# Reception and guide robot

## Who needs it and why
Schools and showrooms want a wheeled greeter that recognises visitors, talks to them, gestures and leads them along a stored route. Staff have no time to attend to it.

## Volume and cost
- 1,000 a year
- Works cost up to €1,800 each, tooling excluded

## Size
- 1.2 m tall, give or take 50 mm
- Footprint within 560 × 560 mm, arms included
- Turns on the spot within a 700 mm circle
- Up to 35 kg, for two people to lift

## Driving
- Indoor floors, at least 0.7 m/s
- Ramps of 1 in 12, sills of 5 mm
- Stops before a stair edge from full speed
- Stays put on the ramp when stopped or switched off, yet staff can push it by hand

## Gestures
- Two arms, each rising at least 80° forward from hanging; they carry nothing
- Head turns at least 40° each way
- A moving arm presses a hand with no more than 20 N at its tip

## Rough handling, without damage
- On an arm, 200 mm below the shoulder: 60 N outward, 70 N backward or 150 N downward
- On the middle of the face: 50 N backward, with the base held

## Power
- 24 V, 60 W average, 6 hours on a charge
- Charges itself on our dock

## Must fit
- 10.1 inch touch display, lit area 217 × 136 mm
- Dock: two contact rails 60 mm apart between centres, tops 14 mm above the floor, with an infrared beacon

## Safety
- Emergency stop to ISO 13850

**Design reasoning**

## What the floor and the visitors ask

At 35 kg, a 1 in 12 ramp pulls with 35 × 9.81 × 0.083 = 28.5 N. The harder loads come from people. 50 N on the face, 1,062 mm up, puts 50 × 1.035 = 52 N m on the foot of the body. 70 N on an arm, 200 mm below its shoulder, makes 14 N m, far more than a small servo's gears can take.

## Main choices

| Question | Taken | Alternative, and why it loses |
|---|---|---|
| Where to drive | Two wheels on the base's middle line, four castors | Axle 170 mm further back: the far corners sweep 964 mm, over the 700 allowed |
| Wheel mounting | Sprung swing brackets | Rigid: at a ramp's foot the castors bridge the gap and both tyres hang about 8.4 mm clear |
| Structure | Column inside loose shells | Load-bearing shells: 52 N m would cross their seams, and none could come off for service |
| Shells | Moulded ABS | Thermoformed: trimming every rim and bonding on 18 threaded bosses, on every robot |
| Shoulder | Slipping hub | Rigid hub: 14 N m reaches a servo that gives 4.9 |

## Turning in a 700 mm circle

The base is 548 mm square with 125 mm corners, and its contact strip adds 5 mm all round. About its centre it sweeps 2 × (149 × √2 + 130) = 681 mm. The arms reach only 422 mm across and stay inside the base when raised.

## Keeping the tyres on the floor

Each 150 mm wheel sits on a gearmotor, bolted to a steel bracket that pivots 85 mm ahead of the axle. A soft spring, compressed 50 mm at 0.39 N/mm, gives 19.5 N at 152 mm from the pivot. With about 33 N of motor and wheel weight, each tyre bears 19.5 × 152/85 + 33 = about 68 N. The wheel can drop 9.6 mm and rise 10, which covers the 202 × 0.083/2 = 8.4 mm at the ramp's ends.

## Torque at each axis

| Axis | Needs | Has |
|---|---|---|
| Wheel | 28.5 × 0.075/2 = 1.1 N m | 0.191 × 30 × 0.8 = 4.6 N m rated |
| Wheel brake | 1.1 N m | 0.1 × 30 = 3 N m |
| Shoulder | 0.36 kg × 9.81 × 0.12 m = 0.4 N m | 1.5 N m rated, slips at 3 |
| Head | 0.09 kg m² × 3.5 rad/s² = 0.3 N m | 2.7 N m rated |

One servo type serves both shoulders and the neck, which helps the cost.

## A column that carries the push

Two 20 × 40 mm slotted aluminium uprights stand with their deep side fore and aft. Welded gussets hold their feet. The face push puts about 24 N m on each gusset's four M5 screws: 24,400/(4 × 26.9) = 227 N each. The gussets run on as ribs towards the castors, and a cross member ties them to the rear pair.

## Arms that give way

The arm's hub grips its shaft through a tolerance ring that slips at 3 N m. A pin in a curved slot then stops the arm; 14 N m on its 17.5 mm radius is 800 N, or 28 MPa of shear in the 6 mm pin. After a slip, the arm finds its zero by running to that stop.

The 60 N outward push makes 12 N m:

- Two bearings 20 mm apart take 600 N each, against a static rating of about 1.4 kN.
- The hollow shaft sees at most 132 MPa at its 10.5 mm groove.
- The 3.42 mm aluminium spine sees about 97 MPa across its screw holes.

An acetal coupling disc takes up as much as 1 mm of offset between servo and shaft.

## A neck with room for cables

A servo directly under the head would block the cables and carry the face push in its own small bearings. It therefore stands 54 mm behind the neck's axis and drives through 24 and 48 teeth. The spindle has a 17 mm bore and two bearings 27.5 mm apart; the face push loads the upper one with about 380 N.

## Seeing the floor and the people

The lidar looks out of a 15 mm slot between foot band and skirt, 200 mm up, where it meets legs and furniture. On the head it would miss low obstacles. It covers 168°; four range sensors under the hem watch the front, rear and sides, and six drop sensors watch the edges.

Two stair sensors aim 310 mm ahead of the front castors. Braking unloads the leading-pivot tyres to 68 × 85/(85 + 0.4 × 55) = 54 N. At a friction of 0.4 they brake with 43 N. From the 0.785 m/s that the motors can give, 35 kg would need 251 mm, plus 78 mm in 0.1 s of delay: more than is seen. The driver therefore has to be set to a cap of 0.7 m/s, which takes 199 + 70 = 269 mm.

## Pieces for 1,000 a year

This volume pays for moulds but not for stamping dies, so sheet parts are laser-cut.

| Pieces | Material | Process and what it asks |
|---|---|---|
| Base cover, skirt, chest, head, waist, bands | ABS, painted | Moulded; walls mostly 3 to 3.8 mm, 1.5° draft |
| Arm skins | ABS, painted | Moulded, 2 mm; the same moulds serve left and right |
| Underbody, lamp cups, bezels | Black ABS | Moulded |
| Lenses | Blue acrylic | Moulded |
| Chassis, bridges, gussets, cross member | Steel S235 | Laser-cut, bridges bent; tabs locate the welds; powder coated |
| Swing and servo brackets, tray, strap, neck plate | Steel S235 | Laser-cut, bent, zinc plated |
| Deck, shells' carriers, shoulder plate, head frame, spines | Aluminium 5052 | Laser-cut, bent where needed; saves weight |
| Uprights | Aluminium 6063-T6 | Sawn, drilled, tapped |
| Housings, hubs, spindle, neck gear | Aluminium 6061-T6 | Turned; gear hobbed |
| Shoulder shafts | Free-cutting steel | Turned |
| Neck pinion; coupling discs | Acetal | Hobbed; laser-cut |

Gearmotors, wheels, castors, servos, bearings, battery, contact strip, computers, display and sensors are bought.

## Stopping, power and leads

The battery holds 24 V × 20 Ah = 480 Wh. With 15 Ah it would last 360/60 = 6.0 h only if emptied, and the converters shut down before that. The pack is 94 mm high, and its plug ends 6 mm under the deck. The stop button's two break contacts act separately; either one cuts the drives and the servos and closes the brakes. A release button beside it lifts the brakes while held, and is fed from ahead of the main switch.

The rigid base cover can't feel what it hits, so a contact strip runs round it, 60 to 85 mm up. A touch, or a break in its lead, cuts the drives and closes the brakes; they come back two seconds after the strip is free. If it stays pressed, staff hold the release button and push the robot clear.

Power and data climb opposite uprights in clips. Head leads pass through the spindle, and each arm's lead through its hollow shaft. There are no electrical slip rings, since neither head nor arms turn fully.

## Building and servicing it

1. Weld the chassis; add castors, uprights, drive units, sensors and deck.
2. Bond the contact strip round the base cover, lower it over the column and plug in the strip's lead from above; fit the underbody, then the skirt and waist.
3. Build shoulders and neck on the bench, then bolt them on.
4. Screw on the arms through their light windows; close the chest.
5. Fit the head, then the battery from below.

The battery comes out downward with four screws. Service loops let the skirt and chest backs stand off while a hand unplugs them.

## Check against the brief

| Target | Verdict |
|---|---|
| Recognises, talks, leads | To be tested: camera, microphones, loudspeakers and lidar are fitted; the software isn't shown |
| 1.2 m tall | Met: 1,212 mm |
| Footprint; turning circle | Footprint not shown: 558 mm square with the contact strip leaves 2 mm for the tolerances of cover and strip, still to be agreed with the moulder. Circle met: 681 mm |
| 35 kg | To be tested: about 31.5 kg, 34.5 at the heaviest estimate. With the shells' carriers in steel that would be 35.5; in aluminium they weigh 1.0 less. Handholds for two people have still to be drawn, as the pan is only 17 mm off the floor |
| 0.7 m/s | Met: 100 rpm gives 0.785 m/s, to be capped at 0.7 for stairs, and at 0.4 down ramps |
| Ramp | Met: 1.1 of 4.6 N m and 8.4 of 9.6 mm of wheel travel; the tyres grip with about 43 N at a friction of 0.4, against 28.5 |
| 5 mm sill | To be tested: two castors need about 70 N of push at 33 kg and 0.75 × (35 × 9.81 − 2 × 68)/2 = 78 N at 35, so grip decides. Backwards it fails, with 43 N; forwards the drive loads the tyres and gives 2 × 0.4 × 68 × 85/(85 − 0.4 × 55) = 73 N. So it has to be set to cross sills only forwards and rolling: at 0.3 m/s it brings 35 × 0.3²/2 = 1.6 J, and lifting two castors takes 104 N × 5 mm = 0.5 J |
| Stair edge | To be tested: at 35 kg and the capped 0.7 m/s it needs 0.7²/(2 × 43/35) + 0.07 = 0.27 m, and 0.31 is seen |
| Holds on ramp, can be pushed | Met at a friction of 0.4: the brakes hold 80 N and the tyres about 43, against 28.5; a button releases the brakes |
| Arm and head travel | Met: 90° and 45° |
| 20 N at arm tip | To be tested: 3/0.236 = 13 N at slip |
| Rough handling | To be tested on complete arms and head |
| 24 V, 60 W, 6 hours | Not shown: 24 × 20 × 0.8/60 = 6.4 h with a fifth unused, but that fifth is an estimate, and below 18.8 Ah a fading pack misses. A run down to 21.5 V must settle it, and when to replace the pack |
| Display | Met: the face opens round the 217 × 136 mm glass |
| Dock | To be tested: the contacts hang to 12 mm, so the rails lift them 2 mm, but their upturned tips clear the rails by only 1 mm on the way in; if they catch, the tips must turn up higher, into openings still to be cut in the pan above them. The spacing of 60 mm fits. Two 38 kHz receivers seek the beacon, whose frequency the buyer has yet to confirm |
| ISO 13850 | To be tested: the head is red, but the button needs a yellow ground, which isn't in the model yet, and the stop circuit must be worked out to performance level c or better |
| €1,800 | Not costed; laser-cut sheet, shared arm moulds and one servo type serve it. Quotes are needed before moulds are ordered |

## Easy to push over

The weak spot is tipping. With the castors trailing inward, a push on the face lifts one pair at about 32 N. With the wheels chocked it tips a robot of 33 kg at 33 × 9.81 × 0.179/1.062 = 55 N, but from the side at only 33 × 9.81 × 0.160/1.062 = 49 N, to be tested all round. Pushed on the face, it first leans about 3° before the sprung wheels leave the floor; how far leaning lowers both forces, and whether it calls for more ballast, must be worked out from the centre of gravity. A 508 mm base, its castors 20 mm further in both ways, would tip at 44 to 48 N on the face; that is why the base is 548 mm. The castors can't go further out: their openings end about 7 mm from the chassis's edge. The larger base costs 20 mm of the stair sensors' reach and, at a ramp's foot, 0.8 of the 2 mm of wheel travel to spare.

At 31.5 kg the two pushes would be 52 and 47 N. If the first robot weighs less than 33 kg, it needs steel ballast low on the chassis, up to 1.5 kg. The place for it has still to be worked out, and the model has none.

The head can't nod, and with the battery out the brakes can't be released. After a touch on the contact strip the robot can still run on for up to 0.27 m on the level. Down a 1 in 12 ramp it would be 35 × 0.7²/(2 × (43 − 28.5)) + 0.07 = 0.66 m, so the stored route has to slow it to 0.4 m/s there, which takes 0.19 + 0.04 = 0.23 m. The blow that remains has to be measured; if it is too hard, the strip must be deeper and softer, on a narrower base cover.

The ballast, the tests on tipping, collisions and stair edges, and all else left open in the table hold up the release.

design.py (build123d, millimetres) builds the pieces and their assembly, and ends with product, the parts list, where each made piece names the folder of its shop programs. Its other words: bodies: what moves as one, the first standing still; joins: how the copies of a body hold; joints: a tree, each at 0 in the pose drawn; stops: copies that meet at the end of a range; couples: gears, screws, belts and cables; rolls: how it runs on the floor; springs: their two ends; cables: drawn only; order: each copy with the way it comes from, and how far; show: about six seconds of the product at work; along: threaded on before the wire is fixed; yearly: how many are made in a year; spec: the ratings, loads, sizes and flows of such a product; drives: what moves each axis; tools: tool points with their payload. Part 1 of 5:

FILE: design.py
"""Reception and guide robot: 1.2 m tall, two driven wheels, two swinging arms and a turning head."""

import functools
import math
from bisect import bisect

from build123d import *


# ---------------------------------------------------------------- axes
BODY_Y = 55  # neck and shoulders stand behind the middle of the base
SHOULDER_Z = 828
ARM_RANGE = (-20, 90)
HEAD_RANGE = 45
OVERRUN = 5  # from the end of a range to its hard stop
WHEEL_D, WHEEL_W, TRACK = 150, 36, 360
AXLE_Z = WHEEL_D / 2

# ---------------------------------------------------------------- skin
WALL, BASE_WALL, THIN = 3.2, 3.8, 2
DRAFT, SHUT_OFF = 1.5, 4  # of walls; and of windows, where the halves of the mould shut on each other
LEAN = math.tan(math.radians(DRAFT))
GLUE = 0.1
GROOVE_DEEP = 1.7
SEAM_GAP, LAP, LAP_PLAY = 0.9, 3, 0.15  # the halves of a shell lap each other by half a wall, and seat on their carriers before their rims meet
# The stretches of a seam where the front (-1) or the back (1) half has the tongue, seen from the front as (x, z, width, height)
SKIRT_LAPS = {-1: [(165, 349, 80, 42), (165, 456, 80, 56)], 1: [(165, 392, 80, 40), (165, 513, 80, 54)]}
CHEST_LAPS = {-1: [(170, 687, 60, 50), (123, 895, 42, 40)], 1: [(170, 748, 60, 40), (66, 895, 32, 40)]}
HEAD_LAPS = {-1: [(32, 1200, 48, 60), (70, 920, 40, 46)], 1: [(88, 1190, 60, 60), (140, 992, 60, 52)]}

BASE_W, BASE_R, HEM_Z, BASE_SWELL = 548, 125, 35, 5
BUMPER, BUMPER_LEAD, BUMPER_HOLE = (60, 25, 5.5), (110, 72), 5  # the contact strip round the base, as (foot, width, thickness), and where its lead enters, as (y, z)
BAND_T, BAND_LIP, BAND_LAP, BAND_PLAY = 3, 2.5, 9, 0.3
BAND_SHELF = [(-260, 47), (-195, 47), (-150, 12), (260, 12)]  # how far the foot band's top runs in under the skirt, as (y, width); at the front it is the floor of the lidar's slot
SKIRT_PLAY, COVER_LIP = 2, 1.9  # the skirt rides on the column, and sways clear of the foot band
WAIST_SEAT, WAIST_LEDGE, WAIST_STEP, CHEST_GAP = 6, 2.5, 1.5, 0.8  # the hip band lies on a ledge of the waist and the chest band on a step
# Side views of the seams, as (y, z)
BASE_CREASE = [(-260, 118), (-228, 119), (-140, 139), (-40, 157), (60, 175), (150, 177), (260, 168)]
SKIRT_FOOT = [(-199, 205), (-170, 243), (-120, 283), (-50, 310), (40, 324), (230, 341)]
BASE_TOP = [(-205, 184), (-172, 222), (-120, 264), (-50, 291), (40, 305), (230, 322)]
BAND_TOP = [(-200, 190), (-191, 202), (-170, 249), (-120, 293), (-50, 320), (40, 334), (230, 351)]  # under the skirt's edge it dips to leave the lidar a gap of 15
SKIRT_TOP = [(-200, 440), (-163, 480), (-120, 516), (-50, 543), (40, 553), (230, 564)]
WAIST_FOOT = [(-160, 492), (-100, 533), (-40, 555), (40, 569), (160, 579)]
WAIST_TOP = [(-160, 560), (-100, 579), (-40, 592), (40, 604), (160, 615)]
CHEST_FOOT = [(-190, 575), (-155, 596), (-100, 621), (-40, 638), (55, 653), (230, 663)]
# Plans, as (z, half width, front y, back y)
SKIRT_Y, SKIRT_POWER = 15, 2.15  # widest line, where the halves part; fullness of the oval
SKIRT = [(150, 203, -221, 209), (600, 148, -144, 159)]
WAIST_Y, WAIST_POWER = 20, 2.05
WAIST = [(450, 131, -149, 150), (650, 125, -132, 144)]
CHEST_POWER = 2.5
CHEST = [(560, 136, -149, 158), (620, 158, -156, 171), (680, 172, -159, 181), (735, 179, -156, 186), (782, 182, -149, 188), (818, 183, -139, 186), (845, 182, -123, 181),
         (866, 178, -98, 172), (882, 169, -68, 160), (892, 152, -42, 146), (897, 122, -21, 130), (900, 80, -1, 111), (903, 30, 27, 83)]
CHEST_GROOVE, CHEST_GROOVE_W = [(82, 580), (89, 705), (93, 813), (147, 823), (151, 915)], 4  # front view, as (x, z)
YOKE_Z, YOKE_OUT, YOKE_IN = 903, (97, 57), (86, 53)
LAPEL, LAPEL_ARCH, LAPEL_DEEP = [(80, 823), (115, 862), (130, 910)], 849, (0.3, 1)  # the sunk facet round the yoke: its ridge as (x, z), the top of its arch over the lamp, its depth on the shoulder and how much it deepens
SHOULDER_X, SHOULDER_R = 186, 41  # the round boss under each arm
NECK_D, NECK_GAP = 86, 2
# Sections of the head, as (y, half width, bottom z, widest z, top z, height of the crest)
FACE_Y, FACE_RIM, FACE_T = -112, 5, 3
HEAD_POWER, CREST_W = 2.37, 190
HEAD_FRONT = [(FACE_Y, 142, 919, 1070, 1207, 0), (-80, 150, 914, 1070, 1208, 0), (-30, 159, 910, 1070, 1210, 0), (BODY_Y, 165, 907, 1070, 1212, 0), (75, 166, 906, 1070, 1213, 0)]
HEAD_BACK = [(35, 166, 904, 1070, 1213, 0), (BODY_Y, 165, 907, 1070, 1212, 0), (85, 164, 915, 1072, 1209, 2), (115, 161, 930, 1075, 1204, 6), (145, 152, 952, 1078, 1195, 13),
             (173, 133, 983, 1081, 1179, 24), (196, 101, 1017, 1083, 1155, 24), (211, 60, 1048, 1084, 1124, 9), (217, 18, 1073, 1084, 1095, 0)]
CHEEK, CHEEK_W = [(-42, 1143, 16), (172, 1148, 60), (174, 1030, 70), (85, 953, 90), (-24, 953, 12), (-52, 1050, 200)], 3  # side view of its groove, as (y, z, radius)
SCREEN_W, SCREEN_H, SCREEN_Z = 217, 136, 1062
CAMERA_W, CAMERA_FOOT, CAMERA_Z, CAMERA_PROUD, CAMERA_BEVEL, CAMERA_RING = 100, 1148, 1182, 6, 7, 20
# Lamps, as (diameter, dome of the lens), and where they sit
CHEST_LAMP, CHEST_LAMP_AT, CHEST_LAMP_TILT = (103, 4), (0, -148, 780), 12.5
BROW = [(53, 0), (61, -4.5), (69, -15)]  # the swell round the chest lamp, as (radius, height)
EAR_LAMP, EAR_LAMP_AT, EAR_LAMP_TURN, EAR_LAMP_TILT = (118, 7), (157.5, 89, 1080), 6, 4
LAMP_CONE, LAMP_DEEP, LAMP_RIM, LENS_T = 17, 22, 4, 2.5
SONAR_PITCH, SONAR_Z, SONAR_Y, BEZEL_D, BEZEL_NECK, SONAR_D = 24, 668, -158, 27, 20, 16
# Sections of an arm from its tip up to the shoulder, as (z from the pivot, half breadth, outer skin, inner skin)
ARM_X, ARM_POWER = 197, 2.4  # where the skins part
ARM = [(-236, 4, 2, 2), (-232, 9, 4, 3), (-220, 15, 6, 4), (-190, 24, 9, 5), (-140, 34, 12, 5), (-80, 42, 14, 5), (-30, 44, 13, 6), (0, 43, 12, 6), (22, 36, 10, 6), (36, 25, 8, 5), (43, 14, 5, 4), (46, 5, 2, 2)]
STRIP_TOP, STRIP_LIT, STRIP_TIP, STRIP_W, STRIP_RIM = 26, -30, -186, 40, 3
STRIP_PLAY, STRIP_LEDGE, STRIP_LEDGE_T, STRIP_OPEN = 0.4, 6, 1.5, 0.92  # frame and lens lie on a ledge of the skin, whose window is open over this share of their length


# ---------------------------------------------------------------- inside
PLATE, HEAVY, THICK, MEDIUM, LIGHT, SLIM, FOIL = 4.76, 3.42, 3.04, 1.9, 1.52, 1.21, 0.46  # sheet gauges
BEND_R = {PLATE: 6, THICK: 4, MEDIUM: 2, LIGHT: 2, SLIM: 1, FOIL: 1}
CLEAR = {2.2: 2.5, 2.9: 3.2, 3: 3.4, 4: 4.5, 5: 5.5, 6: 6.6}  # clearance holes
PILOT = {2.2: 1.8, 2.9: 2.3}  # for thread-forming screws
PITCH = {3: 0.5, 4: 0.7, 5: 0.8, 6: 1}
WASHER = {3: (7, 3.2, 0.5), 4: (9, 4.3, 0.8), 5: (10, 5.3, 1), 8: (16, 8.4, 1.6)}  # ISO 7089: outside, bore, thickness
CLINCH_HOLE, STANDOFF_HOLE, STANDOFF_L = {4: 5.4, 6: 8.7}, 4.2, 8  # for press-in nuts and M3 press-in standoffs
INSERT_D, INSERT_L, BOARD_T, BOARD_EDGE, LEAD_IN = 5, 8, 1.6, 4, 0.5
SIDES = (1, -1)  # the robot's left, then its right

# Chassis and underbody
CHASSIS_Z, CHASSIS_INSET = 24, 13
CHASSIS_TOP = CHASSIS_Z + HEAVY
UNDERBODY_Z, UNDERBODY_TOP, UNDERBODY_INSET, UNDERBODY_T = 17, 46, 7, 3
SHORT_POST, LONG_POST, POST_STUD = 110, 160, 6
COVER_POSTS = [(side * x, y, post) for x, y, post in ((68, -216, SHORT_POST), (220, 0, LONG_POST), (68, 222, LONG_POST)) for side in SIDES]
WHEEL_SLOT, WHEEL_SLOT_R, HATCH_R = (TRACK / 2, WHEEL_W + 12, 140), 8, 2
CASTORS = [(side * 160, end * 202) for end in (-1, 1) for side in SIDES]
CASTOR_D, CASTOR_W, CASTOR_H, CASTOR_TRAIL, CASTOR_HOLES, CASTOR_PLATE, CASTOR_T, CASTOR_ROOM = 50, 20, 70, 23, 48, 60, 2, 102
BRIDGE_SPAN, BRIDGE_W, TAB_W, TAB_PITCH, TAB_PLAY = 112, 66, 12, 46, 0.5
CONTACT_X, CONTACT_Y, CONTACT_W, CONTACT_ROOT, CONTACT_RAMP, CONTACT_FOOT, CONTACT_DROP = 30, 170, 12, 20, 16, 16, 5
CONTACT_HEEL, CONTACT_TAB = -7, (4.8, 14)  # for a 4.8 x 0.5 push-on receptacle
# Sensors round the chassis: bodies as (width, depth, height), each located by a peg, a nose or a notch, and with a lug for one screw
RANGER, DOCK_EYE, FLOOR_SENSOR, STAIR_SENSOR, SENSOR_PEG, SENSOR_NOSE, SENSOR_LUG, LUG_T = (24, 14, 12), (12, 14, 12), (12, 12, 14), (20, 14, 12), 4, 8, 14, 2
SENSOR_RIM, NOTCH_PLAY = BASE_W / 2 - CHASSIS_INSET, 0.5
RANGERS = [(0, -SENSOR_RIM, 180), (SENSOR_RIM, -55, -90), (-SENSOR_RIM, -55, 90), (0, SENSOR_RIM, 0)]  # as (x, y, turn)
RANGER_OUT, RANGER_SUNK, RANGER_TILT = 2, 7, 14  # the whole face lies under the hem, and looks up by half of its field
CRADLE_X, CRADLE_W, CRADLE_IN, CRADLE_FLANGE, CRADLE_HOLES = 7, 38, 10.5, (64, 10), 54  # their brackets hang in notches of the chassis
DOCK_EYES, EYE_SUNK = [(side * 50, SENSOR_RIM, 0) for side in SIDES], 6
FLOOR_SENSORS = [(side * 232, end * 206, 90 + end * 90) for end in (-1, 1) for side in SIDES]  # outside the tracks of castors and tyres
FLOOR_SENSORS += [(side * 96, 249, side * 90) for side in SIDES]  # and behind them, for backing onto the dock at 0.15 m/s
STAIR_X, STAIR_Y, STAIR_Z, STAIR_TILT, STAIR_TURN = 23.5, -169, 216, 35, 30
STAIR_W, STAIR_NOSE, STAIR_RISER, STAIR_FOOT, STAIR_SCREWS = 60, 6, -143, -120, [(side * 18, -129) for side in SIDES]
# Drive units
MOTOR_X, MOTOR_W, MOTOR_L, MOTOR_PCD, MOTOR_PILOT, MOTOR_OFFSET, AXLE_D, AXLE_L = 150, 80, 142, 94, 34, 15, 12, 38  # an 80 mm gearmotor flange, its shaft off centre
GEARBOX_L, BRAKE_D, BRAKE_L, ENCODER_D, ENCODER_L = 50, 60, 22, 56, 14
WHEEL_SEAT, WHEEL_HUB_L, WHEEL_RIM, WHEEL_KEY, WHEEL_KEY_SUNK = 8, 30.5, 120, (4, 20), 2.5  # DIN 6885 key
PIVOT_Y, PIVOT_Z, PIVOT_D, PIVOT_L, BUSH_D = -85, 55, 8, 10, 10
BLOCK_L, BLOCK_W, BLOCK_H, BLOCK_HOLES, BLOCK_THREAD, BUSH_FLANGE, PIVOT_PLAY = 44, 25.4, 38.1, 22, 14.5, 1, 0.4
BLOCK_PIN, BLOCK_PINS, BLOCK_PIN_SUNK, PIN_HOLE, PIN_SLOT = (4, 12), [(end * 17, end * 7.5) for end in SIDES], 8.5, 4.1, 5.1  # two dowels set the wheel's direction: one in a hole, the other in a slot that points at it
BLOCK_X = MOTOR_X - BUSH_FLANGE - PIVOT_PLAY - BLOCK_L / 2
SWING_INNER = 2 * BLOCK_X - MOTOR_X
SWING_NOSE, SWING_CHIN, SWING_EYE, SWING_TAIL, SWING_HEEL = -111, 30.4, 72, 82, 46  # the wheel rises 10 over a sill, and drops 9.6 at the foot of a ramp
SPRING_X, SPRING_Y, SEAT_W, SEAT_X, SEAT_SLOT, GUIDE_L = 132, 67, 30, 120, (13.5, 9.6), 80
SPRING_D, SPRING_WIRE, SPRING_COILS, SPRING_FREE = 15, 1.2, 20, 107  # 20 N; each tyre bears 68 N, and the castors keep 187 N
SPRING_Z = SWING_HEEL + THICK
SPRING_L = CHASSIS_TOP + GUIDE_L - WASHER[PIVOT_D][2] - SPRING_Z
# Battery and deck
BATTERY, BATTERY_Y, BATTERY_PLAY, TRAY_H, TRAY_HOLES, TRAY_EAR = (105, 165, 94), -132, 1, 24, (136, 110), 20
TRAY_Z, HATCH = CHASSIS_Z - MEDIUM, (BATTERY[0] + 2 * BATTERY_PLAY, BATTERY[1] + 2 * (BATTERY_PLAY + MEDIUM + 1))
PAD, PAD_R, PAD_T, PAD_SQUEEZE = (BATTERY[0] - 5, BATTERY[1] - 3), 5, 8, 2.6
BATTERY_Z = CHASSIS_Z + PAD_T - PAD_SQUEEZE
STRAP_Y, STRAP_W, STRAP_FOOT, STRAP_X = -140, 28, 20, 67
STRAP_UNDER = BATTERY_Z + BATTERY[2]
BLADE_PLUG, BLADE_DEEP, BLADE_H, BLADE_HOLES, BLADE_LEAD_IN = (26, 10), 8, 10, 40, 2  # the pack's socket slides onto it as the tray goes up
DECK_POSTS = [(side * 88, y) for y in (-118, 60) for side in SIDES]
DECK_POST, DECK_W, DECK_FRONT, DECK_BACK = 120, 280, -130, 42
DECK_Z = CHASSIS_TOP + DECK_POST
DECK_TOP, UNIT_Z = DECK_Z + MEDIUM, DECK_Z + STANDOFF_L
UNIT_Y, UNIT_X = -42, 96
POWER_BOARD, DRIVER, NAVIGATOR = (112, 152), (72, 118), (72, 100)
EARTH, TAG_T, TAG_L = (-30, 106), 0.8, 16
LIDAR_Y, LIDAR_D, LIDAR_H, LIDAR_PCD, LIDAR_POST, LIDAR_PLAY = -184, 38, 33, 28, 25, 1.5  # it stands in the mouth of the slot between foot band and skirt, and scans 168 degrees at 200 high
# Column
UPRIGHT_X, UPRIGHT_Y, UPRIGHT_W, UPRIGHT_TOP, SLOT_LIP, CORE_D, CORE_THREAD = 60, 70, 20, 788, 1.6, 4.2, 15  # 20 x 40 profile, slot 6
UPRIGHT_FACE, UPRIGHT_L = UPRIGHT_X + UPRIGHT_W / 2, UPRIGHT_TOP - CHASSIS_TOP
SLOTS_Y = (UPRIGHT_Y - UPRIGHT_W / 2, UPRIGHT_Y + UPRIGHT_W / 2)
GUSSET_Y, GUSSET_H, GUSSET_HOLES = UPRIGHT_Y - UPRIGHT_W, 100, (35, 85)
GUSSET_FRONT, GUSSET_BACK, RIB_END, GUSSET_TABS, GUSSET_ARCH = -120, 200, 10, range(-105, 200, 96), (28, 6)  # each gusset runs on as a rib to the castors' bridges, with an arch over a nut of the tray
GUSSET_DIP = [(32, 9), (-32, 15.5), (-46, 26), (-85, 26)]  # under the gearmotor when its wheel hangs down, as (y, height)
CROSS_Y, CROSS_L, CROSS_H, CROSS_TABS = 122, 400, 30, range(-180, 181, 90)  # the cross member ties both gussets to the rear castors
CARRIER_FRONT, CARRIER_BACK, CARRIER_TAB, CARRIER_PITCH, CARRIER_BOLTS, CARRIER_REACH = -122, 143, 24, 90, 60, 15
SKIRT_CARRIER_Z, CHEST_CARRIER_Z = 420, 720
CARRIER_PIN, CARRIER_PIN_OUT = (4, 24), 3  # two spring pins through the upright set each carrier's height
CARRIER_PINS = [z + end * CARRIER_PITCH / 2 for z in (SKIRT_CARRIER_Z, CHEST_CARRIER_Z) for end in SIDES]
FRONT_SCREW_X, BACK_SCREW_X = UPRIGHT_FACE + MEDIUM / 2 + CARRIER_REACH, UPRIGHT_FACE + MEDIUM / 2 - CARRIER_REACH
WELL_D, WELL_FLOOR = 9.5, 3
CLIP_LEVELS, CLIP_D, CLIP_W, CLIP_T, CLIP_REACH, CLIP_LEGS, THIN_LEAD = (350, 590), 7, 10, 1.2, 11.5, 2.6, 3.2  # P-clips for the column's cables
# Shoulders
PLATE_TOP = UPRIGHT_TOP + PLATE
PLATE_FRONT, PLATE_BACK, EAR_X, EAR_W, APRON_W, APRON_FOOT, GROMMET_D = 0, 108, 144, 60, 124, 690, 20
SHOULDER_BEARING, NECK_BEARING = (12, 24, 6, 15.8), (25, 37, 7, 28.8)  # 6901 and 6805: bore, outside, width, inner ring; a push fit on their shafts, between shoulders
HOUSING_D, HOUSING_L, HOUSING_PILOT, PILOT_L, HOUSING_PCD, HOUSING_WAIST, HOUSING_THREAD = 46, 26, 29, 2.5, 38, 21, 8
SEAT_FIT, PIN_FIT = 0.01, 0.03  # interference of the outer rings, and of a dowel, in aluminium
HOUSING_SCREWS = (90, 210, 330)  # degrees
SHAFT_X, SHAFT_END, FLANGE_D, SHAFT_FLANGE, SHAFT_NECK, SHAFT_BORE = 124, 194, 27, 4, 15, 7
WIRE_SLOT, WIRE_SLOT_X = (12, 6), 135.5  # the plug of the arm's lead passes this slot and the bore
COUPLING_D, COUPLING_T, COUPLING_GAP, COUPLING_SLOT, COUPLING_BORE = 29, 3, 4, 5.6, 7  # an Oldham disc, on the heads of two screws in the horn and two in the shaft
SLIP_RING, SLIP_RING_X, SLIP_GROOVE, SLIP_SQUEEZE = (8, 0.3), 182, 10.5, 0.04  # a tolerance ring, as (width, strip); the arm slips on it at 3 N m, before the servo's gears give
CIRCLIP_D, CIRCLIP_SLOT, SLIP = 11.5, 1.1, 0.04  # DIN 471
STOP_PIN, STOP_R, STOP_SUNK, STOP_SLOT_DEEP, PIN_PLAY = (6, 16), 17.5, 11, 4.5, 1
STOP_SWEEP = (ARM_RANGE[1] - ARM_RANGE[0]) / 2 + OVERRUN
STOP_REST = sum(ARM_RANGE) / 2
HUB_X, HUB_STEP, HUB_D, HUB_NECK, HUB_PILOT, HUB_PCD, HUB_THREAD, HUB_WAY = EAR_X + HOUSING_L + CIRCLIP_SLOT, 189, HOUSING_D, 30, 10, 21, 7, SHAFT_BORE
SET_SCREW, SET_SCREW_X, DOG, DOG_GROOVE, DOG_PLAY = (5, 16), 177, (3.5, 2.5), 3.7, 0.15  # its dog point runs in a groove, and keeps the arm on the shaft
COLLAR_X, COLLAR_T, SKIN_FLOOR, SKIN_PILOT = -7.5, 2.5, 1.6, 5.5
SPINE = [(22, -158), (35, -18), (35, -2), (18, 20)]  # half of its outline, as (y, z) from the pivot
SKIN_SCREWS, TIP_SCREW = [(side * y, z) for y, z in ((28, -10), (16, -150)) for side in SIDES], (0, -205)
SERVO, SERVO_NOSE, SERVO_UP, SERVO_HOLES, SERVO_EAR, SERVO_HOLE, SERVO_PLAY = (40.4, 20, 36.7), 10.1, 10, (49.5, 10), 2.5, 4.4, 0.2  # standard servo case; its window locates it
SERVO_MID = SERVO_NOSE - SERVO[0] / 2
HORN_D, HORN_T, HORN_TOP, HORN_PCD, HORN_PILOT = 24, 4, 17, 19, 5
BRACKET_X, BRACKET_W, BRACKET_TOP, BRACKET_FOOT, BRACKET_HOLES = SHAFT_X - COUPLING_GAP - HORN_TOP, 46, 872, 28, 32
BRACKET_SCREW_X = BRACKET_X - BRACKET_FOOT + 9
# Neck
NECK_POSTS, NECK_POST = [(side * 42, y) for y in (22, 98) for side in SIDES], 55
NECK_PLATE, NECK_PLATE_Y, NECK_PLATE_Z = (100, 112), 70, PLATE_TOP + NECK_POST
NECK_PLATE_TOP = NECK_PLATE_Z + THICK
NECK_FLANGE, NECK_BODY, NECK_PILOT, NECK_HOUSING_L, NECK_PCD, NECK_WAIST = (64, 7), 44, 42, 32, 54, 33.5
NECK_SCREWS = (10, 90, 170)  # degrees
NECK_FOOT, NECK_TOP = NECK_PLATE_TOP - PILOT_L, NECK_PLATE_TOP + NECK_HOUSING_L
SPACER_L, SPACER_BORE = NECK_TOP - NECK_FOOT - 2 * NECK_BEARING[2], 25.2
MODULE, GEAR_TEETH, PINION_TEETH, GEAR_W, PINION_W, BACKLASH, PRESSURE_ANGLE = 1.5, 48, 24, 15, 16, 0.15, 20
PINION_Y = BODY_Y + MODULE * (GEAR_TEETH + PINION_TEETH) / 2
PINION_Z = NECK_PLATE_Z - HORN_TOP - PINION_W
GEAR_Z = PINION_Z + (PINION_W - GEAR_W) / 2
GEAR_HUB, GEAR_HUB_L, GEAR_BORE, RING_SHOULDER, NECK_PIN, NECK_PIN_R, NECK_PIN_SUNK = 67, 28.5, 25.05, 28.5, (6, 26), 28, 19.5
GEAR_SCREW, GEAR_SCREW_Z, SPINDLE_FLAT, SPINDLE_FLAT_L = (5, 20), (GEAR_W + GEAR_HUB_L) / 2, 1, 11  # a set screw on a flat of the spindle
SPINDLE_FOOT, SPINDLE_TOP, SPINDLE_BORE, SPINDLE_FLANGE, SPINDLE_PILOT, SPINDLE_PCD = 806.5, 947.5, 17, (48, 8), (24, 5), 37
SPINDLE_THREAD, SPINDLE_PITCH, LOCK_NUT = 11, 1.5, (38, 7)  # KM5, M25 x 1.5
SLEEVE_FOOT, SLEEVE_T, SLEEVE_BOSS, SLEEVE_SCREWS = 888, 2.5, 8, [(0, end * 32) for end in SIDES]
# Head
FRAME_Z, FRAME_FRONT, FRAME_FLOOR_W, FRAME_EDGE, FRAME_FLANGE, HEAD_TIE = SPINDLE_TOP, -82, 84, 10, 24, 200
FRAME_BACK = FRAME_FRONT + HEAD_TIE + 2 * THICK
FACE_SCREWS = [(side * 76, z) for z in (980, 1152) for side in SIDES]
BACK_SCREWS = [(side * 80, z) for z in (1010, 1095) for side in SIDES]
HEAD_TIES = BACK_SCREWS[2:]  # two standoffs tie the tops of the frame's walls
FACE_WALL = FACE_Y + FACE_T + WALL
DISPLAY, DISPLAY_EAR, FACE_PILOT = (229, 150, 8), 1, 9.1
DISPLAY_SCREWS = [(side * 100, SCREEN_Z + end * 82) for end in (-1, 1) for side in SIDES]
COMPUTER, COMPUTER_Z = (146, 102), 1066  # a 3.5 inch board
CAMERA_BOARD, CAMERA_HOLES, LENS_D, LENS_L = 38, 28, 14, 20
CAMERA_BOARD_Y = FACE_Y - CAMERA_PROUD + LENS_L
CAMERA_SCREWS = [(side * CAMERA_HOLES / 2, CAMERA_Z + side * CAMERA_HOLES / 2) for side in SIDES]
HOUSING_BOSSES = [(side * 34, 1168) for side in SIDES]
MIC_Y, MIC_R, MIC_HOLE, MIC_BOARD_D, MIC_Z, MIC_FOAM, MIC_TILT = 0, 25, 3.5, 62, 1201.5, 8, 1.1
MIC_BLOCK, MIC_SCREWS = (12, 34, 6), [(0, end * 12) for end in SIDES]  # it lets the foam be squeezed by a quarter to a third
GASKET_D, GASKET_BORE, GASKET_PORT, GASKET_SUNK = 61, 39, 4, 1.2  # half of its squeeze is on the board's side
# Small parts in the shells
LAMP_BOARD_D, LAMP_PCD, LAMP_BOSS, LAMP_HOLE = 66, 56, 6, 49
LAMP_BOARD_Z = -LAMP_DEEP - BOARD_T
STRIP_BOARD, STRIP_BOARD_Z, STRIP_SCREWS, STRIP_LIFT = (12, 104), -86, (-134, -48), 4.5
SPEAKER_W, SPEAKER_HOLES, SPEAKER_Y, SPEAKER_T, SPEAKER_DEEP = 52, 42, 169, 1.5, 32
SPEAKER_COLLAR = (45, 49)  # it seals the speaker's rim to its grille
SPEAKERS = [(side * 28, CHEST_CARRIER_Z) for side in SIDES]
STOP_Y, STOP_Z, STOP_PANEL, STOP_DEEP = 184, 808, 3, 47
RELEASE_X, RELEASE_Y, RELEASE_D, RELEASE_THREAD, RELEASE_DEEP, RELEASE_TAGS = -50, 182.5, 16, 15, 33, 8  # the button that lifts the brakes, for a 16 mm panel hole
PANEL_Y, PANEL_Z, PANEL, PANEL_T, SWITCH_X, SOCKET_X = 171, 420, (80, 42), 2.4, 17, -20
JOINT_BOARD, JOINT_BOARD_Z = (116, 76), 734
# Where the leads plug into the boards
POWER_PLUGS = {
    "battery": (-33, 65), "switch": (3, 65), "driver": (49, 15), "charger": (-47, 42), "dock": (-47, 26), "chassis": (-48, 57), "column": (41, -44), "navigator": (-41, -62),
    "stop": (-12, 14), "enable": (28, -2), "left brake": (46, -10), "right brake": (46, -18), "pack": (-47, 12), "data": (-49, -13), "release": (-14, 40), "bumper": (44, 60),
}
JOINT_PLUGS = {
    "left servo": (32, 32), "neck servo": (0, 32), "right servo": (-32, 32), "left strip": (44, 32), "right strip": (-44, 32), "chest lamp": (-14, 32),
    "left speaker": (52, 12), "right speaker": (52, -2), "left sonar": (-52, 12), "right sonar": (-52, -2),
    "supply": (36, -31), "head": (6, -31), "left ear": (-12, -31), "right ear": (-22, -31), "data": (-38, -31),
}
STRIP_PLUG = (0, 46)


# ---------------------------------------------------------------- sculpting
def curve(table):
    """A smooth function through the rows of a table, of its first column. It is level before the first row and never overshoots."""
    xs = [row[0] for row in table]
    rates = [[(v - u) / (b[0] - a[0]) for u, v in zip(a[1:], b[1:])] for a, b in zip(table, table[1:])]
    slopes = [rates[0], *([2 * p * q / (p + q) if p * q > 0 else 0 for p, q in zip(a, b)] for a, b in zip(rates, rates[1:])), rates[-1]]

    def at(x):
        k = min(max(bisect(xs, x) - 1, 0), len(xs) - 2)
        h = xs[k + 1] - xs[k]
        t = max(x - xs[k], 0) / h
        found = [(1 + 2 * t) * (1 - t) ** 2 * a + t * (1 - t) ** 2 * h * p + t * t * (3 - 2 * t) * b + t * t * (t - 1) * h * q for a, b, p, q in zip(table[k][1:], table[k + 1][1:], slopes[k], slopes[k + 1])]
        return found if len(found) > 1 else found[0]

    return at


def between(rows, step):
    """Rows at even steps, on smooth curves through the given ones."""
    run = [0]
    for a, b in zip(rows, rows[1:]):
        run.append(run[-1] + math.hypot(b[0] - a[0], max(abs(v - u) for u, v in zip(a[1:], b[1:]))))
    at, count = curve([(s, *row) for s, row in zip(run, rows)]), round(run[-1] / step)
    return [at(run[-1] * k / count) for k in range(count + 1)]


def oval(turn, power):
    """A point of the unit oval, across and along: power 2 is a circle, more is fuller."""
    s, c = math.sin(turn), math.cos(turn)
    r = (abs(s) ** power + abs(c) ** power) ** (-1 / power)
    return s * r, c * r


def half_oval(half, deep, power, count=30):
    """Points (across, deep) of half an oval that leans in from its parting, and runs one step past it."""
    return [((half - LEAN * deep * c) * s, deep * c) for s, c in (oval(math.pi * (k / count - 0.5), power) for k in range(-1, count + 2))]


def spline(points, closed=False):
    return Edge.make_spline(list(points), periodic=closed, parameters=list(range(len(points) + closed)))


def hull(grid, closed=False):
    """The solid lofted through rows of points; an open row is shut by a straight line."""
    return Solid.make_loft([Wire([spline(row, True)] if closed else [spline(row), Edge.make_line(row[-1], row[0])]) for row in grid])


def inset(grid, depth, closed=False):
    """The rows moved inward, square to their surface; the first and the last stay flat."""
    count, middle, moved = len(grid[0]), sum((p for row in grid for p in row), Vector()) / (len(grid) * len(grid[0])), []
    for i, row in enumerate(grid):
        ways = []
        for j, p in enumerate(row):
            along = row[(j + 1) % count] - row[j - 1] if closed else row[min(j + 1, count - 1)] - row[max(j - 1, 0)]
            way = along.cross(grid[min(i + 1, len(grid) - 1)][j] - grid[max(i - 1, 0)][j]).normalized()
            ways.append(way * math.copysign(depth, way.dot(middle - p)))
        if i in (0, len(grid) - 1):
            flat = (row[count // 3] - row[0]).cross(row[2 * count // 3] - row[0]).normalized()
            lift = sum(w.dot(flat) for w in ways) / count
            ways = [w + flat * (lift - w.dot(flat)) for w in ways]
        moved.append([p + w for p, w in zip(row, ways)])
    return moved


def hoop(rings, capped=False):
    """The solid ruled from ring to ring: back to the first, or shut by flat caps at both ends. A ring in a tuple is a guide, which the face between its neighbours curves through."""
    rings = rings if capped else [*rings, rings[0]]
    faces, span = [], [spline(rings[0], True)]
    for ring in rings[1:]:
        span.append(spline(ring[0] if isinstance(ring, tuple) else ring, True))
        if not isinstance(ring, tuple):
            faces += Shell.make_loft([Wire([edge]) for edge in span]).faces() if len(span) > 2 else [Face.make_surface_from_curves(*span)]
            span = span[-1:]
    return Solid(Shell(faces + [Face(Wire([spline(ring, True)])) for ring in (rings[0], rings[-1]) if capped])).fix()


def cove(before, corner, after, reach):
    """The rings of a hoop that round a corner, from a distance before it to the same distance after it."""
    start, end = ([p + (q - p).normalized() * reach for p, q in zip(corner, ring)] for ring in (before, after))
    return [start, ([(a + b) / 4 + p / 2 for a, p, b in zip(start, corner, end)],), end]


def raised(ring, by):
    return [p + Vector(0, 0, by) for p in ring]


def widened(ring, by):
    """A ring moved outward in plan, square to itself, by a distance or by a function of y."""
    return [p + Vector((b - a).Y, (a - b).X, 0).normalized() * (by(p.Y) if callable(by) else by) for a, p, b in zip(ring[-1:] + ring, ring, ring[1:] + ring[:1])]


def seam(plan, side_view, inward=0, up=0, count=72):
    """The ring in which a side view meets a body, whose plan(z, turn, inward) gives its points."""
    height, ring = curve(side_view), []
    for k in range(count):
        z = height(0)
        for _ in range(12):
            x, y = plan(z, 2 * math.pi * k / count, inward)
            z = height(y) + up
        ring.append(Vector(x, y, z))
    return ring


def oval_plan(rows, widest, power, lean):
    size = curve(rows)

    def plan(z, turn, inward):
        (half, front, back), (s, c) = size(z), oval(turn, power)
        deep = ((widest - front if c > 0 else back - widest) - inward) * c
        return (half - inward - lean * abs(deep)) * s, widest - deep

    return plan


skirt_plan = oval_plan(SKIRT, SKIRT_Y, SKIRT_POWER, LEAN)
waist_plan = oval_plan(WAIST, WAIST_Y, WAIST_POWER, 0)
chest_plan = oval_plan(CHEST, BODY_Y, CHEST_POWER, LEAN)


def base_plan(z, turn, inward):
    """The rounded square of the base, which leans in as it rises."""
    inward += LEAN * (z - HEM_Z)
    half, r, s, c = BASE_W / 2 - inward, BASE_R - inward, math.sin(turn), math.cos(turn)
    reach, centre = half / max(abs(s), abs(c)), half - r
    if reach * min(abs(s), abs(c)) > centre:
        along = centre * (abs(s) + abs(c))
        reach = along + math.sqrt(along**2 - 2 * centre**2 + r**2)
    return reach * s, -reach * c


def level(z):
    return [(-BASE_W, z), (BASE_W, z)]


def beyond(side_view, way):
    """All that lies over (1) or under (-1) a side view."""
    height, (first, low), (last, high) = curve(side_view), side_view[0], side_view[-1]
    with BuildPart() as region:
        with BuildSketch(Plane.YZ):
            with BuildLine():
                Spline([(y, height(y)) for y in (first + (last - first) * k / 40 for k in range(41))])
                Polyline((last, high), (BASE_W, high), (BASE_W, high + way * BASE_W), (-BASE_W, high + way * BASE_W), (-BASE_W, low), (first, low))
            make_face()
        extrude(amount=BASE_W, both=True)
    return region.part


def past(y, way):
    """All that lies past a parting plane, seen from the front half (-1) or the back half (1)."""
    return Solid.make_box(2 * BASE_W, BASE_W, 3 * BASE_W, Plane((-BASE_W, y - BASE_W * (way > 0), 0)))


def facing(at, normal):
    """A plane at a point, with its x level."""
    normal = Vector(normal)
    return Plane(at, (1, 0, 0) if abs(normal.Z) > 0.999 else Vector(0, 0, 1).cross(normal), normal)


def turned(profile, plane=Plane.XY):
    """The solid of a profile of (radius, height) about a plane's normal."""
    outline = Face(Wire.make_polygon([(r, 0, h) for r, h in profile]))
    return Solid.revolve(outline, 360, Axis.Z).transform_shape(plane.reverse_transform)


def upright_half(rows, widest, power, way, step):
    """Rows of points for the front (-1) or back (1) half of an upright body. Its top slopes away from the parting, for draft."""
    roof = curve([(CHEST[4][0], 0), (CHEST[8][0], LEAN), (CHEST[-1][0] + 1, LEAN)])
    return [[Vector(x, widest + way * deep, z - roof(z) * deep) for x, deep in half_oval(half, back - widest if way > 0 else widest - front, power)] for z, half, front, back in between(rows, step)]


@functools.cache
def skirt_body(way, depth=0):
    grid = upright_half(SKIRT, SKIRT_Y, SKIRT_POWER, way, 230)
    return hull(inset(grid, depth) if depth else grid)


@functools.cache
def chest_body(way, depth=0):
    grid = upright_half(CHEST, BODY_Y, CHEST_POWER, way, 15)
    return hull(inset(grid, depth) if depth else grid)


def head_ring(row, inward=0, count=56):
    y, half, bottom, widest, top, crest = row
    ring = []
    for s, c in (oval(2 * math.pi * (k / count + 0.5), HEAD_POWER) for k in range(count)):
        x, across = (half - inward) * s, min(abs(half * s) / min(CREST_W / 2, 0.8 * half), 1)
        ring.append(Vector(x, y, widest + c * ((top - widest if c > 0 else widest - bottom) - inward) + (c > 0) * crest * (1 - across**3) ** 2))
    return ring


@functools.cache
def head_body(way, depth=0):
    rows, behind_face = HEAD_BACK if way > 0 else HEAD_FRONT, way < 0 and depth >= WALL
    if behind_face:  # the room starts behind the face panel and its backing wall
        rows = [(FACE_WALL, *curve(rows)(FACE_WALL)), *rows[1:]]
    grid = [head_ring(row) for row in between(rows, 16 if way > 0 else 30)]
    grid = inset(grid, depth, True) if depth else grid
    if behind_face:
        corner, middle = [Vector(p.X, FACE_WALL, p.Z) for p in grid[0]], [Vector(0, FACE_WALL, SCREEN_Z) for _ in grid[0]]
        return hoop([*cove(middle, corner, grid[1], 0.6 * WALL), *[(ring,) for ring in grid[1:-1]], grid[-1]], True)
    return hull(grid, True)


@functools.cache
def arm_body(way, depth=0):
    """The outer (1) or inner (-1) half of an arm, about its pivot, with x = 0 on the parting."""
    rows = [(z, half - depth, (outer if way > 0 else inner) - depth) for z, half, outer, inner in ARM[2 * bool(depth) : len(ARM) - bool(depth)]]
    rows[-1] = (rows[-1][0] - depth / 2, *rows[-1][1:])
    return hull([[Vector(way * x, y, z) for y, x in half_oval(half, high, ARM_POWER, 12)] for z, half, high in between(rows, 7)])


CHEST_LAMP_PLANE = facing(CHEST_LAMP_AT, Vector(0, -1, 0).rotate(Axis.X, -CHEST_LAMP_TILT))
EAR_PLANES = [facing((side * EAR_LAMP_AT[0], *EAR_LAMP_AT[1:]), Vector(side, 0, 0).rotate(Axis.Y, -side * EAR_LAMP_TILT).rotate(Axis.Z, side * EAR_LAMP_TURN)) for side in (1, -1)]


def lamp_seat(lamp, plane):
    slope = math.tan(math.radians(LAMP_CONE))
    r = lamp[0] / 2 + GLUE
    return turned([(0, -10), (r - 10 * slope, -10), (r + 15 * slope, 15), (0, 15)], plane)


def shoulder_boss(side, depth=0):
    r, crown = SHOULDER_R - depth, 3
    boss = turned([(0, -42), (r + 13, -42), (r + 9, -14 - depth / 2), (r, -depth - 1), (0, crown - depth - 1)], facing((side * SHOULDER_X, BODY_Y, SHOULDER_Z), (side, 0, 0)))
    return boss.fillet(depth, boss.edges().filter_by(GeomType.CIRCLE).sort_by(SortBy.RADIUS)[:1]) if depth else boss


def lamp_brow(depth=0):
    crest, flank, foot = ((r - depth / 2, high - depth) for r, high in BROW)
    with BuildPart() as brow:
        with BuildSketch(Plane(CHEST_LAMP_AT, CHEST_LAMP_PLANE.x_dir, -CHEST_LAMP_PLANE.y_dir)):
            with BuildLine():
                ThreePointArc(crest, flank, foot)
                Polyline(foot, (0, foot[1]), (0, crest[1]), crest)
            make_face()
        revolve(axis=Axis(CHEST_LAMP_AT, CHEST_LAMP_PLANE.z_dir))
    return brow.part


def chest_grooves(way):
    with BuildPart() as grooves:
        with BuildSketch(Plane.XZ.offset(-BODY_Y + way * 3)):
            with BuildLine():
                FilletPolyline(*CHEST_GROOVE, radius=16)
                offset(amount=CHEST_GROOVE_W / 2)
            make_face()
            mirror(about=Plane.YZ)
            with Locations((0, YOKE_Z)):
                Ellipse(*YOKE_OUT)
                Ellipse(*YOKE_IN, mode=Mode.SUBTRACT)
        extrude(amount=-way * BASE_W / 2)
        add(chest_body(way, GROOVE_DEEP), mode=Mode.SUBTRACT)
    return grooves.part


def chest_lapel(way):
    (x, z), (top_x, top_z) = LAPEL[0], LAPEL[-1]
    with BuildPart() as lapel:
        with BuildSketch(Plane.XZ.offset(-BODY_Y + way * 2)):
            with BuildLine():
                ThreePointArc(*LAPEL)
                mirror(about=Plane.YZ)
                ThreePointArc((-x, z), (0, LAPEL_ARCH), (x, z))
                Line((-top_x, top_z), (top_x, top_z))
            make_face()
            with Locations((0, YOKE_Z)):
                Ellipse(*[(a + b) / 2 for a, b in zip(YOKE_OUT, YOKE_IN)], mode=Mode.SUBTRACT)
        extrude(amount=-way * BASE_W / 2)
        add(Pos(0, -way * LAPEL_DEEP[1]) * chest_body(way, LAPEL_DEEP[0]), mode=Mode.SUBTRACT)
    return lapel.part


def rounded(corners, radius=0):
    """A sketch of a polygon with round corners; a corner's third number is a radius of its own."""
    with BuildSketch() as shape:
        with BuildLine():
            Polyline(*[corner[:2] for corner in corners], close=True)
        make_face()
        for x, y, *own in corners:
            if own != [0]:
                fillet(shape.vertices().sort_by_distance((x, y, 0))[0], own[0] if own else radius)
    return shape.sketch


def cheek_grooves(way):
    with BuildPart() as grooves:
        with BuildSketch(Plane.YZ.offset(CREST_W / 4)):
            add(rounded(CHEEK))
            offset(amount=-CHEEK_W, mode=Mode.SUBTRACT)
        extrude(amount=BASE_W / 4)
        mirror(about=Plane.YZ)
        add(head_body(way, GROOVE_DEEP), mode=Mode.SUBTRACT)
    return grooves.part


# ---------------------------------------------------------------- features of the mouldings
def insert_boss(plane, length):
    """A cored boss that grows toward the wall, with a straight seat for an M4 insert at its free end."""
    seat, grow = INSERT_L + 0.5, length * math.tan(math.radians(0.7))
    return turned([(INSERT_D / 2, 0), (INSERT_D, 0), (INSERT_D + grow, length), (2.3 - grow, length), (2.3, seat), (INSERT_D / 2, seat)], plane)


def screw_boss(plane, d, length, deep):
    """A boss with a blind pilot hole for a thread-forming screw."""
    return turned([(PILOT[d] / 2, 0), (d + 0.1, 0), (d + 0.1 + LEAN / 2 * length, length), (0, length), (0, deep), (PILOT[d] / 2, deep)], plane)


def well(plane, length, wall=0):
    """The sunk way to a screw, with its hole; or, with a wall, the boss round it."""
    r, grow = WELL_D / 2 + wall, length * math.tan(math.radians(0.8))
    foot = [(0, 0), (r, 0)] if wall else [(0, -1), (CLEAR[4] / 2, -1), (CLEAR[4] / 2, WELL_FLOOR), (r, WELL_FLOOR)]
    return turned([*foot, (r + grow, length), (0, length)], plane)


def rod(plane, d, start, end):
    return turned([(0, start), (d / 2, start), (d / 2, end), (0, end)], plane)


def front(x, y, z):
    return facing((x, y, z), (0, -1, 0))


def back(x, y, z):
    return facing((x, y, z), (0, 1, 0))


def up(x, y, z):
    return facing((x, y, z), (0, 0, 1))


def down(x, y, z):
    return facing((x, y, z), (0, 0, -1))


def sideways(side, x, y, z):
    """Facing outward at x from the middle, or inward if x is negative."""
    return facing((side * abs(x), y, z), (side * math.copysign(1, x), 0, 0))


def grid(x, y, w, h):
    return [(x + i * w / 2, y + j * h / 2) for j in (-1, 1) for i in SIDES]


def circle(pcd, angles):
    return [(pcd / 2 * math.cos(math.radians(a)), pcd / 2 * math.sin(math.radians(a))) for a in angles]


def carrier_screws(x, z):
    return grid(0, z, 2 * x, CARRIER_PITCH)


def lap_blocks(stretches, start, end, more=0):
    with BuildPart() as blocks:
        with BuildSketch(Plane.XZ.offset(-start)):
            for x, z, wide, high in stretches:
                with Locations((x, z), (-x, z)):
                    Rectangle(wide + more, high + more)
        extrude(amount=start - end)
    return blocks.part


def parting(body, y, way, laps):
    """What a half shell loses at its seam: all past its rim but its own tongues, and the rebates for those of the other half. The tongues change sides, so that neither edge can be pressed in."""
    rim = y + way * SEAM_GAP / 2
    tongues = body(-way, WALL / 2 + LAP_PLAY) & lap_blocks(laps[way], rim + way, rim - way * LAP)
    rebates = body(way, WALL / 2) & lap_blocks(laps[-way], rim - way, rim + way * LAP, 2 * SEAM_GAP)
    return [past(rim, way) - tongues, rebates]


def moulding(outside, room, openings, trim):
    """A shell: its outer body, less the room inside, its windows and grooves, and all that lies past its rims."""
    with BuildPart() as shell:
        add(outside)
        add(room, mode=Mode.SUBTRACT)
        for cut in (*openings, *trim):
            add(cut, mode=Mode.SUBTRACT)
    return shell.part


# ---------------------------------------------------------------- base cover, bands and waist
FOOT_BAND_IN = WALL + SKIRT_PLAY


@functools.cache
def base_cover_rings():
    """Its section all round: up the outside from the hem to the lip of the opening, and down the inside."""
    hem, crease, top = seam(base_plan, level(HEM_Z)), seam(base_plan, BASE_CREASE), seam(skirt_plan, BASE_TOP, FOOT_BAND_IN - GLUE - COVER_LIP)
    swell = [BASE_SWELL * min(1, 1 + (p.Y + BASE_R) / (BASE_R / 2)) for p in crease]  # hollow at the front, full at the sides
    middle = [(a + b) / 2 for a, b in zip(crease, top)]
    middle = [p + (q - p) * s for p, q, s in zip(middle, inset_ring(crease, middle, top, -1), swell)]
    lip, scarf = (seam(skirt_plan, BASE_TOP, FOOT_BAND_IN - GLUE, -drop) for drop in (0, 5))
    roof, corner, foot = inset_ring(crease, middle, top, BASE_WALL), inset_ring(hem, crease, middle, BASE_WALL), seam(base_plan, level(HEM_Z), BASE_WALL)
    return [hem, crease, (middle,), top, lip], [scarf, (roof,), *cove(roof, corner, foot, BASE_WALL / 2), foot]


def inset_ring(below, ring, above, depth):
    """A ring moved inward, square to the faces under and over it."""
    moved = []
    for a, p, b, low, high in zip(ring[-1:] + ring, ring, ring[1:] + ring[:1], below, above):
        first, second = ((p - low).cross(b - a).normalized(), (high - p).cross(b - a).normalized())
        moved.append(p + (first + second) * (depth / (1 + first.dot(second))))
    return moved


def base_cover_bosses():
    """They hang from the sloping top, into the middle of whose wall they run."""
    outer, inner = base_cover_rings()
    hem, crease, middle, top = ([(p + q) / 2 for p, q in zip(a, b)] for a, b in ((outer[0], inner[-1]), (outer[1], inner[3][0]), (outer[2][0], inner[1][0]), (outer[3], inner[0])))
    with BuildPart() as bosses:
        add([insert_boss(up(x, y, CHASSIS_TOP + post), 90) for x, y, post in COVER_POSTS])
        add(hoop([hem, crease, (middle,), top, [Vector(p.X / 4, p.Y / 4, BASE_TOP[-1][1]) for p in top]], True), mode=Mode.INTERSECT)
    return bosses.part


def make_base_cover():
    outer, inner = base_cover_rings()
    with BuildPart() as cover:
        add(hoop(outer + inner))
        add(base_cover_bosses())
        add(rod(sideways(1, BASE_W / 2, *BUMPER_LEAD), BUMPER_HOLE, -10, 1), mode=Mode.SUBTRACT)  # drilled, for the contact strip's lead
    return cover.part

def foot_band_rings():
    """Up its outside and in over its shelf, then down its inside."""
    top = seam(skirt_plan, BAND_TOP, FOOT_BAND_IN)
    foot, foot_inside = (seam(skirt_plan, BASE_TOP, FOOT_BAND_IN + wall, -BAND_LAP) for wall in (0, BAND_T))
    shelf = widened(top, curve([(y, -BAND_T - wide) for y, wide in BAND_SHELF]))
    under, corner = raised(shelf, -BAND_T), raised(widened(top, 0.5 - BAND_T), -BAND_T)
    return [foot, top, shelf], [under, *cove(under, corner, foot_inside, 0.6 * BAND_T), foot_inside]


def waist_rings():
    """Up its outside over the ledge and the step, then down its inside."""
    ledge = [seam(waist_plan, WAIST_FOOT, -out, -below) for out, below in ((WAIST_LEDGE, BAND_LAP), (WAIST_LEDGE - LEAN * BAND_LAP, WAIST_SEAT + GLUE), (0, WAIST_SEAT + GLUE))]
    step = [seam(waist_plan, WAIST_TOP, inward, above) for inward, above in ((0, -GLUE), (WAIST_STEP, -GLUE), (WAIST_STEP, BAND_LAP), (WALL, BAND_LAP))]
    return ledge + step, [seam(waist_plan, WAIST_FOOT, WALL, -BAND_LAP)]


def bevel_between(edge, waist, ring):
    """A ring lifted or lowered onto the bevel that runs from a shell's edge to the waist."""
    flat = lambda v: math.hypot(v.X, v.Y)
    return [Vector(p.X, p.Y, a.Z + (b.Z - a.Z) * flat(p - a) / flat(b - a)) for a, b, p in zip(edge, waist, ring)]


def hip_band_rings():
    """The bevel from the skirt to the waist. It lies on the skirt's rim, with a tongue inside it."""
    lip, edge, waist = seam(skirt_plan, SKIRT_TOP, 0, -BAND_LIP), seam(skirt_plan, SKIRT_TOP), seam(waist_plan, WAIST_FOOT, -BAND_PLAY)
    ledge = seam(skirt_plan, SKIRT_TOP, WALL + BAND_PLAY, -BAND_LIP)
    root = raised(bevel_between(edge, waist, widened(ledge, -THIN)), -BAND_T - 1)
    tip = raised(ledge, -BAND_LAP / 1.5)
    land = [seam(waist_plan, WAIST_FOOT, -out, -WAIST_SEAT) for out in (BAND_PLAY, WAIST_LEDGE + BAND_PLAY)]
    return [lip, edge, waist], [*land, root, widened(tip, 0.3 - THIN), widened(tip, -0.2), ledge]


def chest_band_rings():
    """The bevel from the waist out to the chest, which stands just over it round a tongue."""
    lip, edge, waist = seam(chest_plan, CHEST_FOOT), seam(chest_plan, CHEST_FOOT, 0, -BAND_LIP), seam(waist_plan, WAIST_TOP)
    ledge = seam(chest_plan, CHEST_FOOT, WALL + 2 * BAND_PLAY)
    root = raised(bevel_between(edge, waist, widened(ledge, -THIN)), BAND_T + 1.5)
    tip = raised(ledge, BAND_LAP / 1.5)
    land, top = (seam(waist_plan, WAIST_TOP, WAIST_STEP - BAND_PLAY, above) for above in (0, BAND_T + 1))
    return [lip, ledge, widened(tip, -0.2), widened(tip, 0.4 - THIN), root, top], [land, waist, edge]


def make_ring(rings):
    upper, lower = rings
    with BuildPart() as ring:
        add(hoop(upper + lower))
    return ring.part


def lidar_way():
    """The hole in the floor of the slot, through which the lidar stands."""
    r = LIDAR_D / 2 + LIDAR_PLAY
    return turned([(0, -BAND_T - 1), (r, -BAND_T - 1), (r - 0.3, 2), (0, 2)], up(0, LIDAR_Y, BAND_TOP[0][1]))


def make_foot_band():
    with BuildPart() as band:
        add(make_ring(foot_band_rings()))
        add(lidar_way(), mode=Mode.SUBTRACT)
    return band.part


def make_hip_band():
    return make_ring(hip_band_rings())


def make_waist():
    return make_ring(waist_rings())


def make_chest_band():
    return make_ring(chest_band_rings())


def make_contact_strip():
    """Bought by the metre, and bonded round the base cover."""
    low, wide, thick = BUMPER
    outside = [seam(base_plan, level(z), -GLUE - thick) for z in (low, low + wide)]
    inside = [seam(base_plan, level(z), -GLUE) for z in (low + wide, low)]
    return make_ring((outside, inside))


SPRINGS = [(side * SPRING_X, SPRING_Y) for side in SIDES]
CONTACT_SCREWS = [(side * CONTACT_X, CONTACT_Y + y) for side in SIDES for y in (0, CONTACT_W)]


def sensor_seats(spots):
    return [Plane(Location((x, y, CHASSIS_TOP), turn)) for x, y, turn in spots]


def sensor_notches(play):
    """A sketch of the notches in the rim, for the range sensors' brackets and the dock sensors."""
    with BuildSketch() as notches:
        for spots, x, wide, deep in ((RANGERS, CRADLE_X, CRADLE_W, CRADLE_IN - NOTCH_PLAY), (DOCK_EYES, 0, DOCK_EYE[0], DOCK_EYE[1] / 2)):
            with Locations(*[Location(spot[:2], spot[2]) for spot in spots]):
                with Locations((x, 0)):
                    RectangleRounded(wide + 2 * play, 2 * (deep + play), play)
    return notches.sketch


RANGER_SEAT = Location((0, RANGER_OUT, -RANGER_SUNK), (RANGER_TILT, 0, 0))  # in its bracket
STAIR_SHELF = Location((0, STAIR_Y, STAIR_Z), (STAIR_TILT, 0, 180))
STAIR_SEATS = [Plane(STAIR_SHELF * Location((-side * STAIR_X, 0), side * STAIR_TURN)) for side in SIDES]
RANGER_LUG, EYE_LUG, FLOOR_LUG = (RANGER[0] / 2 + SENSOR_LUG / 2, 0), (0, -SENSOR_LUG - 1), (0, SENSOR_LUG)
CRADLE_SCREWS = [(CRADLE_X + side * CRADLE_HOLES / 2, -CRADLE_IN - CRADLE_FLANGE[1] / 2) for side in SIDES]
SENSOR_SCREWS = [tuple(seat.from_local_coords(lug))[:2] for spots, lugs in ((RANGERS, CRADLE_SCREWS), (DOCK_EYES, [EYE_LUG]), (FLOOR_SENSORS, [FLOOR_LUG])) for seat in sensor_seats(spots) for lug in lugs]


def underbody_bodies():
    """The dark pan under the chassis; only its edge shows."""
    half, r, high = BASE_W / 2 - UNDERBODY_INSET, BASE_R - UNDERBODY_INSET, UNDERBODY_TOP - UNDERBODY_Z
    floor, seats = UNDERBODY_Z + UNDERBODY_T, [post[:2] for post in COVER_POSTS]
    with BuildPart() as outside:
        with BuildSketch(Plane.XY.offset(UNDERBODY_TOP)):
            RectangleRounded(2 * half, 2 * half, r)
        extrude(amount=-high, taper=DRAFT)
        fillet(outside.edges().group_by(Axis.Z)[0], 5)
    with BuildPart() as room:
        with BuildSketch(Plane.XY.offset(UNDERBODY_TOP + 1)):
            RectangleRounded(2 * (half - UNDERBODY_T), 2 * (half - UNDERBODY_T), r - UNDERBODY_T)
        extrude(amount=floor - UNDERBODY_TOP - 1, taper=DRAFT)
        fillet(room.edges().group_by(Axis.Z)[0], 5 - UNDERBODY_T)
        with Locations(*[(x, y, floor) for x, y in seats]):  # pads for the chassis
            Cone(9, 8, CHASSIS_Z - floor, align=(Align.CENTER, Align.CENTER, Align.MIN), mode=Mode.SUBTRACT)
    with BuildPart() as openings:
        with BuildSketch(Plane.XY.offset(UNDERBODY_Z - 1)):
            add(floor_openings(2))
            with Locations((0, BATTERY_Y)):  # the battery comes out downward, on its tray
                RectangleRounded(HATCH[0] + 3, HATCH[1] + 3, 3)
                add(tray_ears(1.5))
            with Locations(*[(side * CONTACT_X, CONTACT_Y + CONTACT_HEEL + 0.5) for side in SIDES]):
                RectangleRounded(CONTACT_W + 2, 3, 1)
            with Locations(*SPRINGS):
                Circle(7.5)
            with Locations(*CONTACT_SCREWS):
                Circle(CLEAR[3] / 2)
            with Locations(*[spot[:2] for spot in FLOOR_SENSORS]):
                Circle(SENSOR_NOSE / 2 + 2)
        extrude(amount=UNDERBODY_T + 2)
        add([turned([(0, -1), (6.2, -1), (5, CHASSIS_Z - floor), (CLEAR[4] / 2, CHASSIS_Z - floor), (CLEAR[4] / 2, 8), (0, 8)], up(x, y, UNDERBODY_Z)) for x, y in seats])
    with BuildPart() as windows:  # notches in the rim, behind the hem
        with BuildSketch(Plane.XY.offset(UNDERBODY_Z - 1)):
            add(sensor_notches(1.5))
        extrude(amount=high + 2, taper=-SHUT_OFF)
    return outside.part, room.part, [openings.part], [windows.part]


def floor_openings(more):
    """A sketch of the ways for wheels and castors."""
    with BuildSketch() as ways:
        with Locations(*CASTORS):
            Circle(CASTOR_ROOM / 2 + more)
        with Locations(*[(side * WHEEL_SLOT[0], 0) for side in SIDES]):
            RectangleRounded(WHEEL_SLOT[1] + more, WHEEL_SLOT[2] + more, WHEEL_SLOT_R)
    return ways.sketch


def tray_ears(more):
    """A sketch of the two bars by which the battery's tray is screwed to the chassis."""
    with BuildSketch() as ears:
        with GridLocations(0, TRAY_HOLES[1], 1, 2):
            RectangleRounded(TRAY_HOLES[0] + TRAY_EAR + 2 * more, TRAY_EAR + 2 * more, 5 + more)
    return ears.sketch


def make_underbody():
    return moulding(*underbody_bodies())


# ---------------------------------------------------------------- skirt, chest and head
def panel_recess(wall=0):
    with BuildPart() as recess:
        with BuildSketch(back(0, PANEL_Y - wall, PANEL_Z)):
            RectangleRounded(PANEL[0] + 2 * wall, PANEL[1] + 2 * wall, 10 + wall)
        extrude(amount=20, taper=-5)
    return recess.part
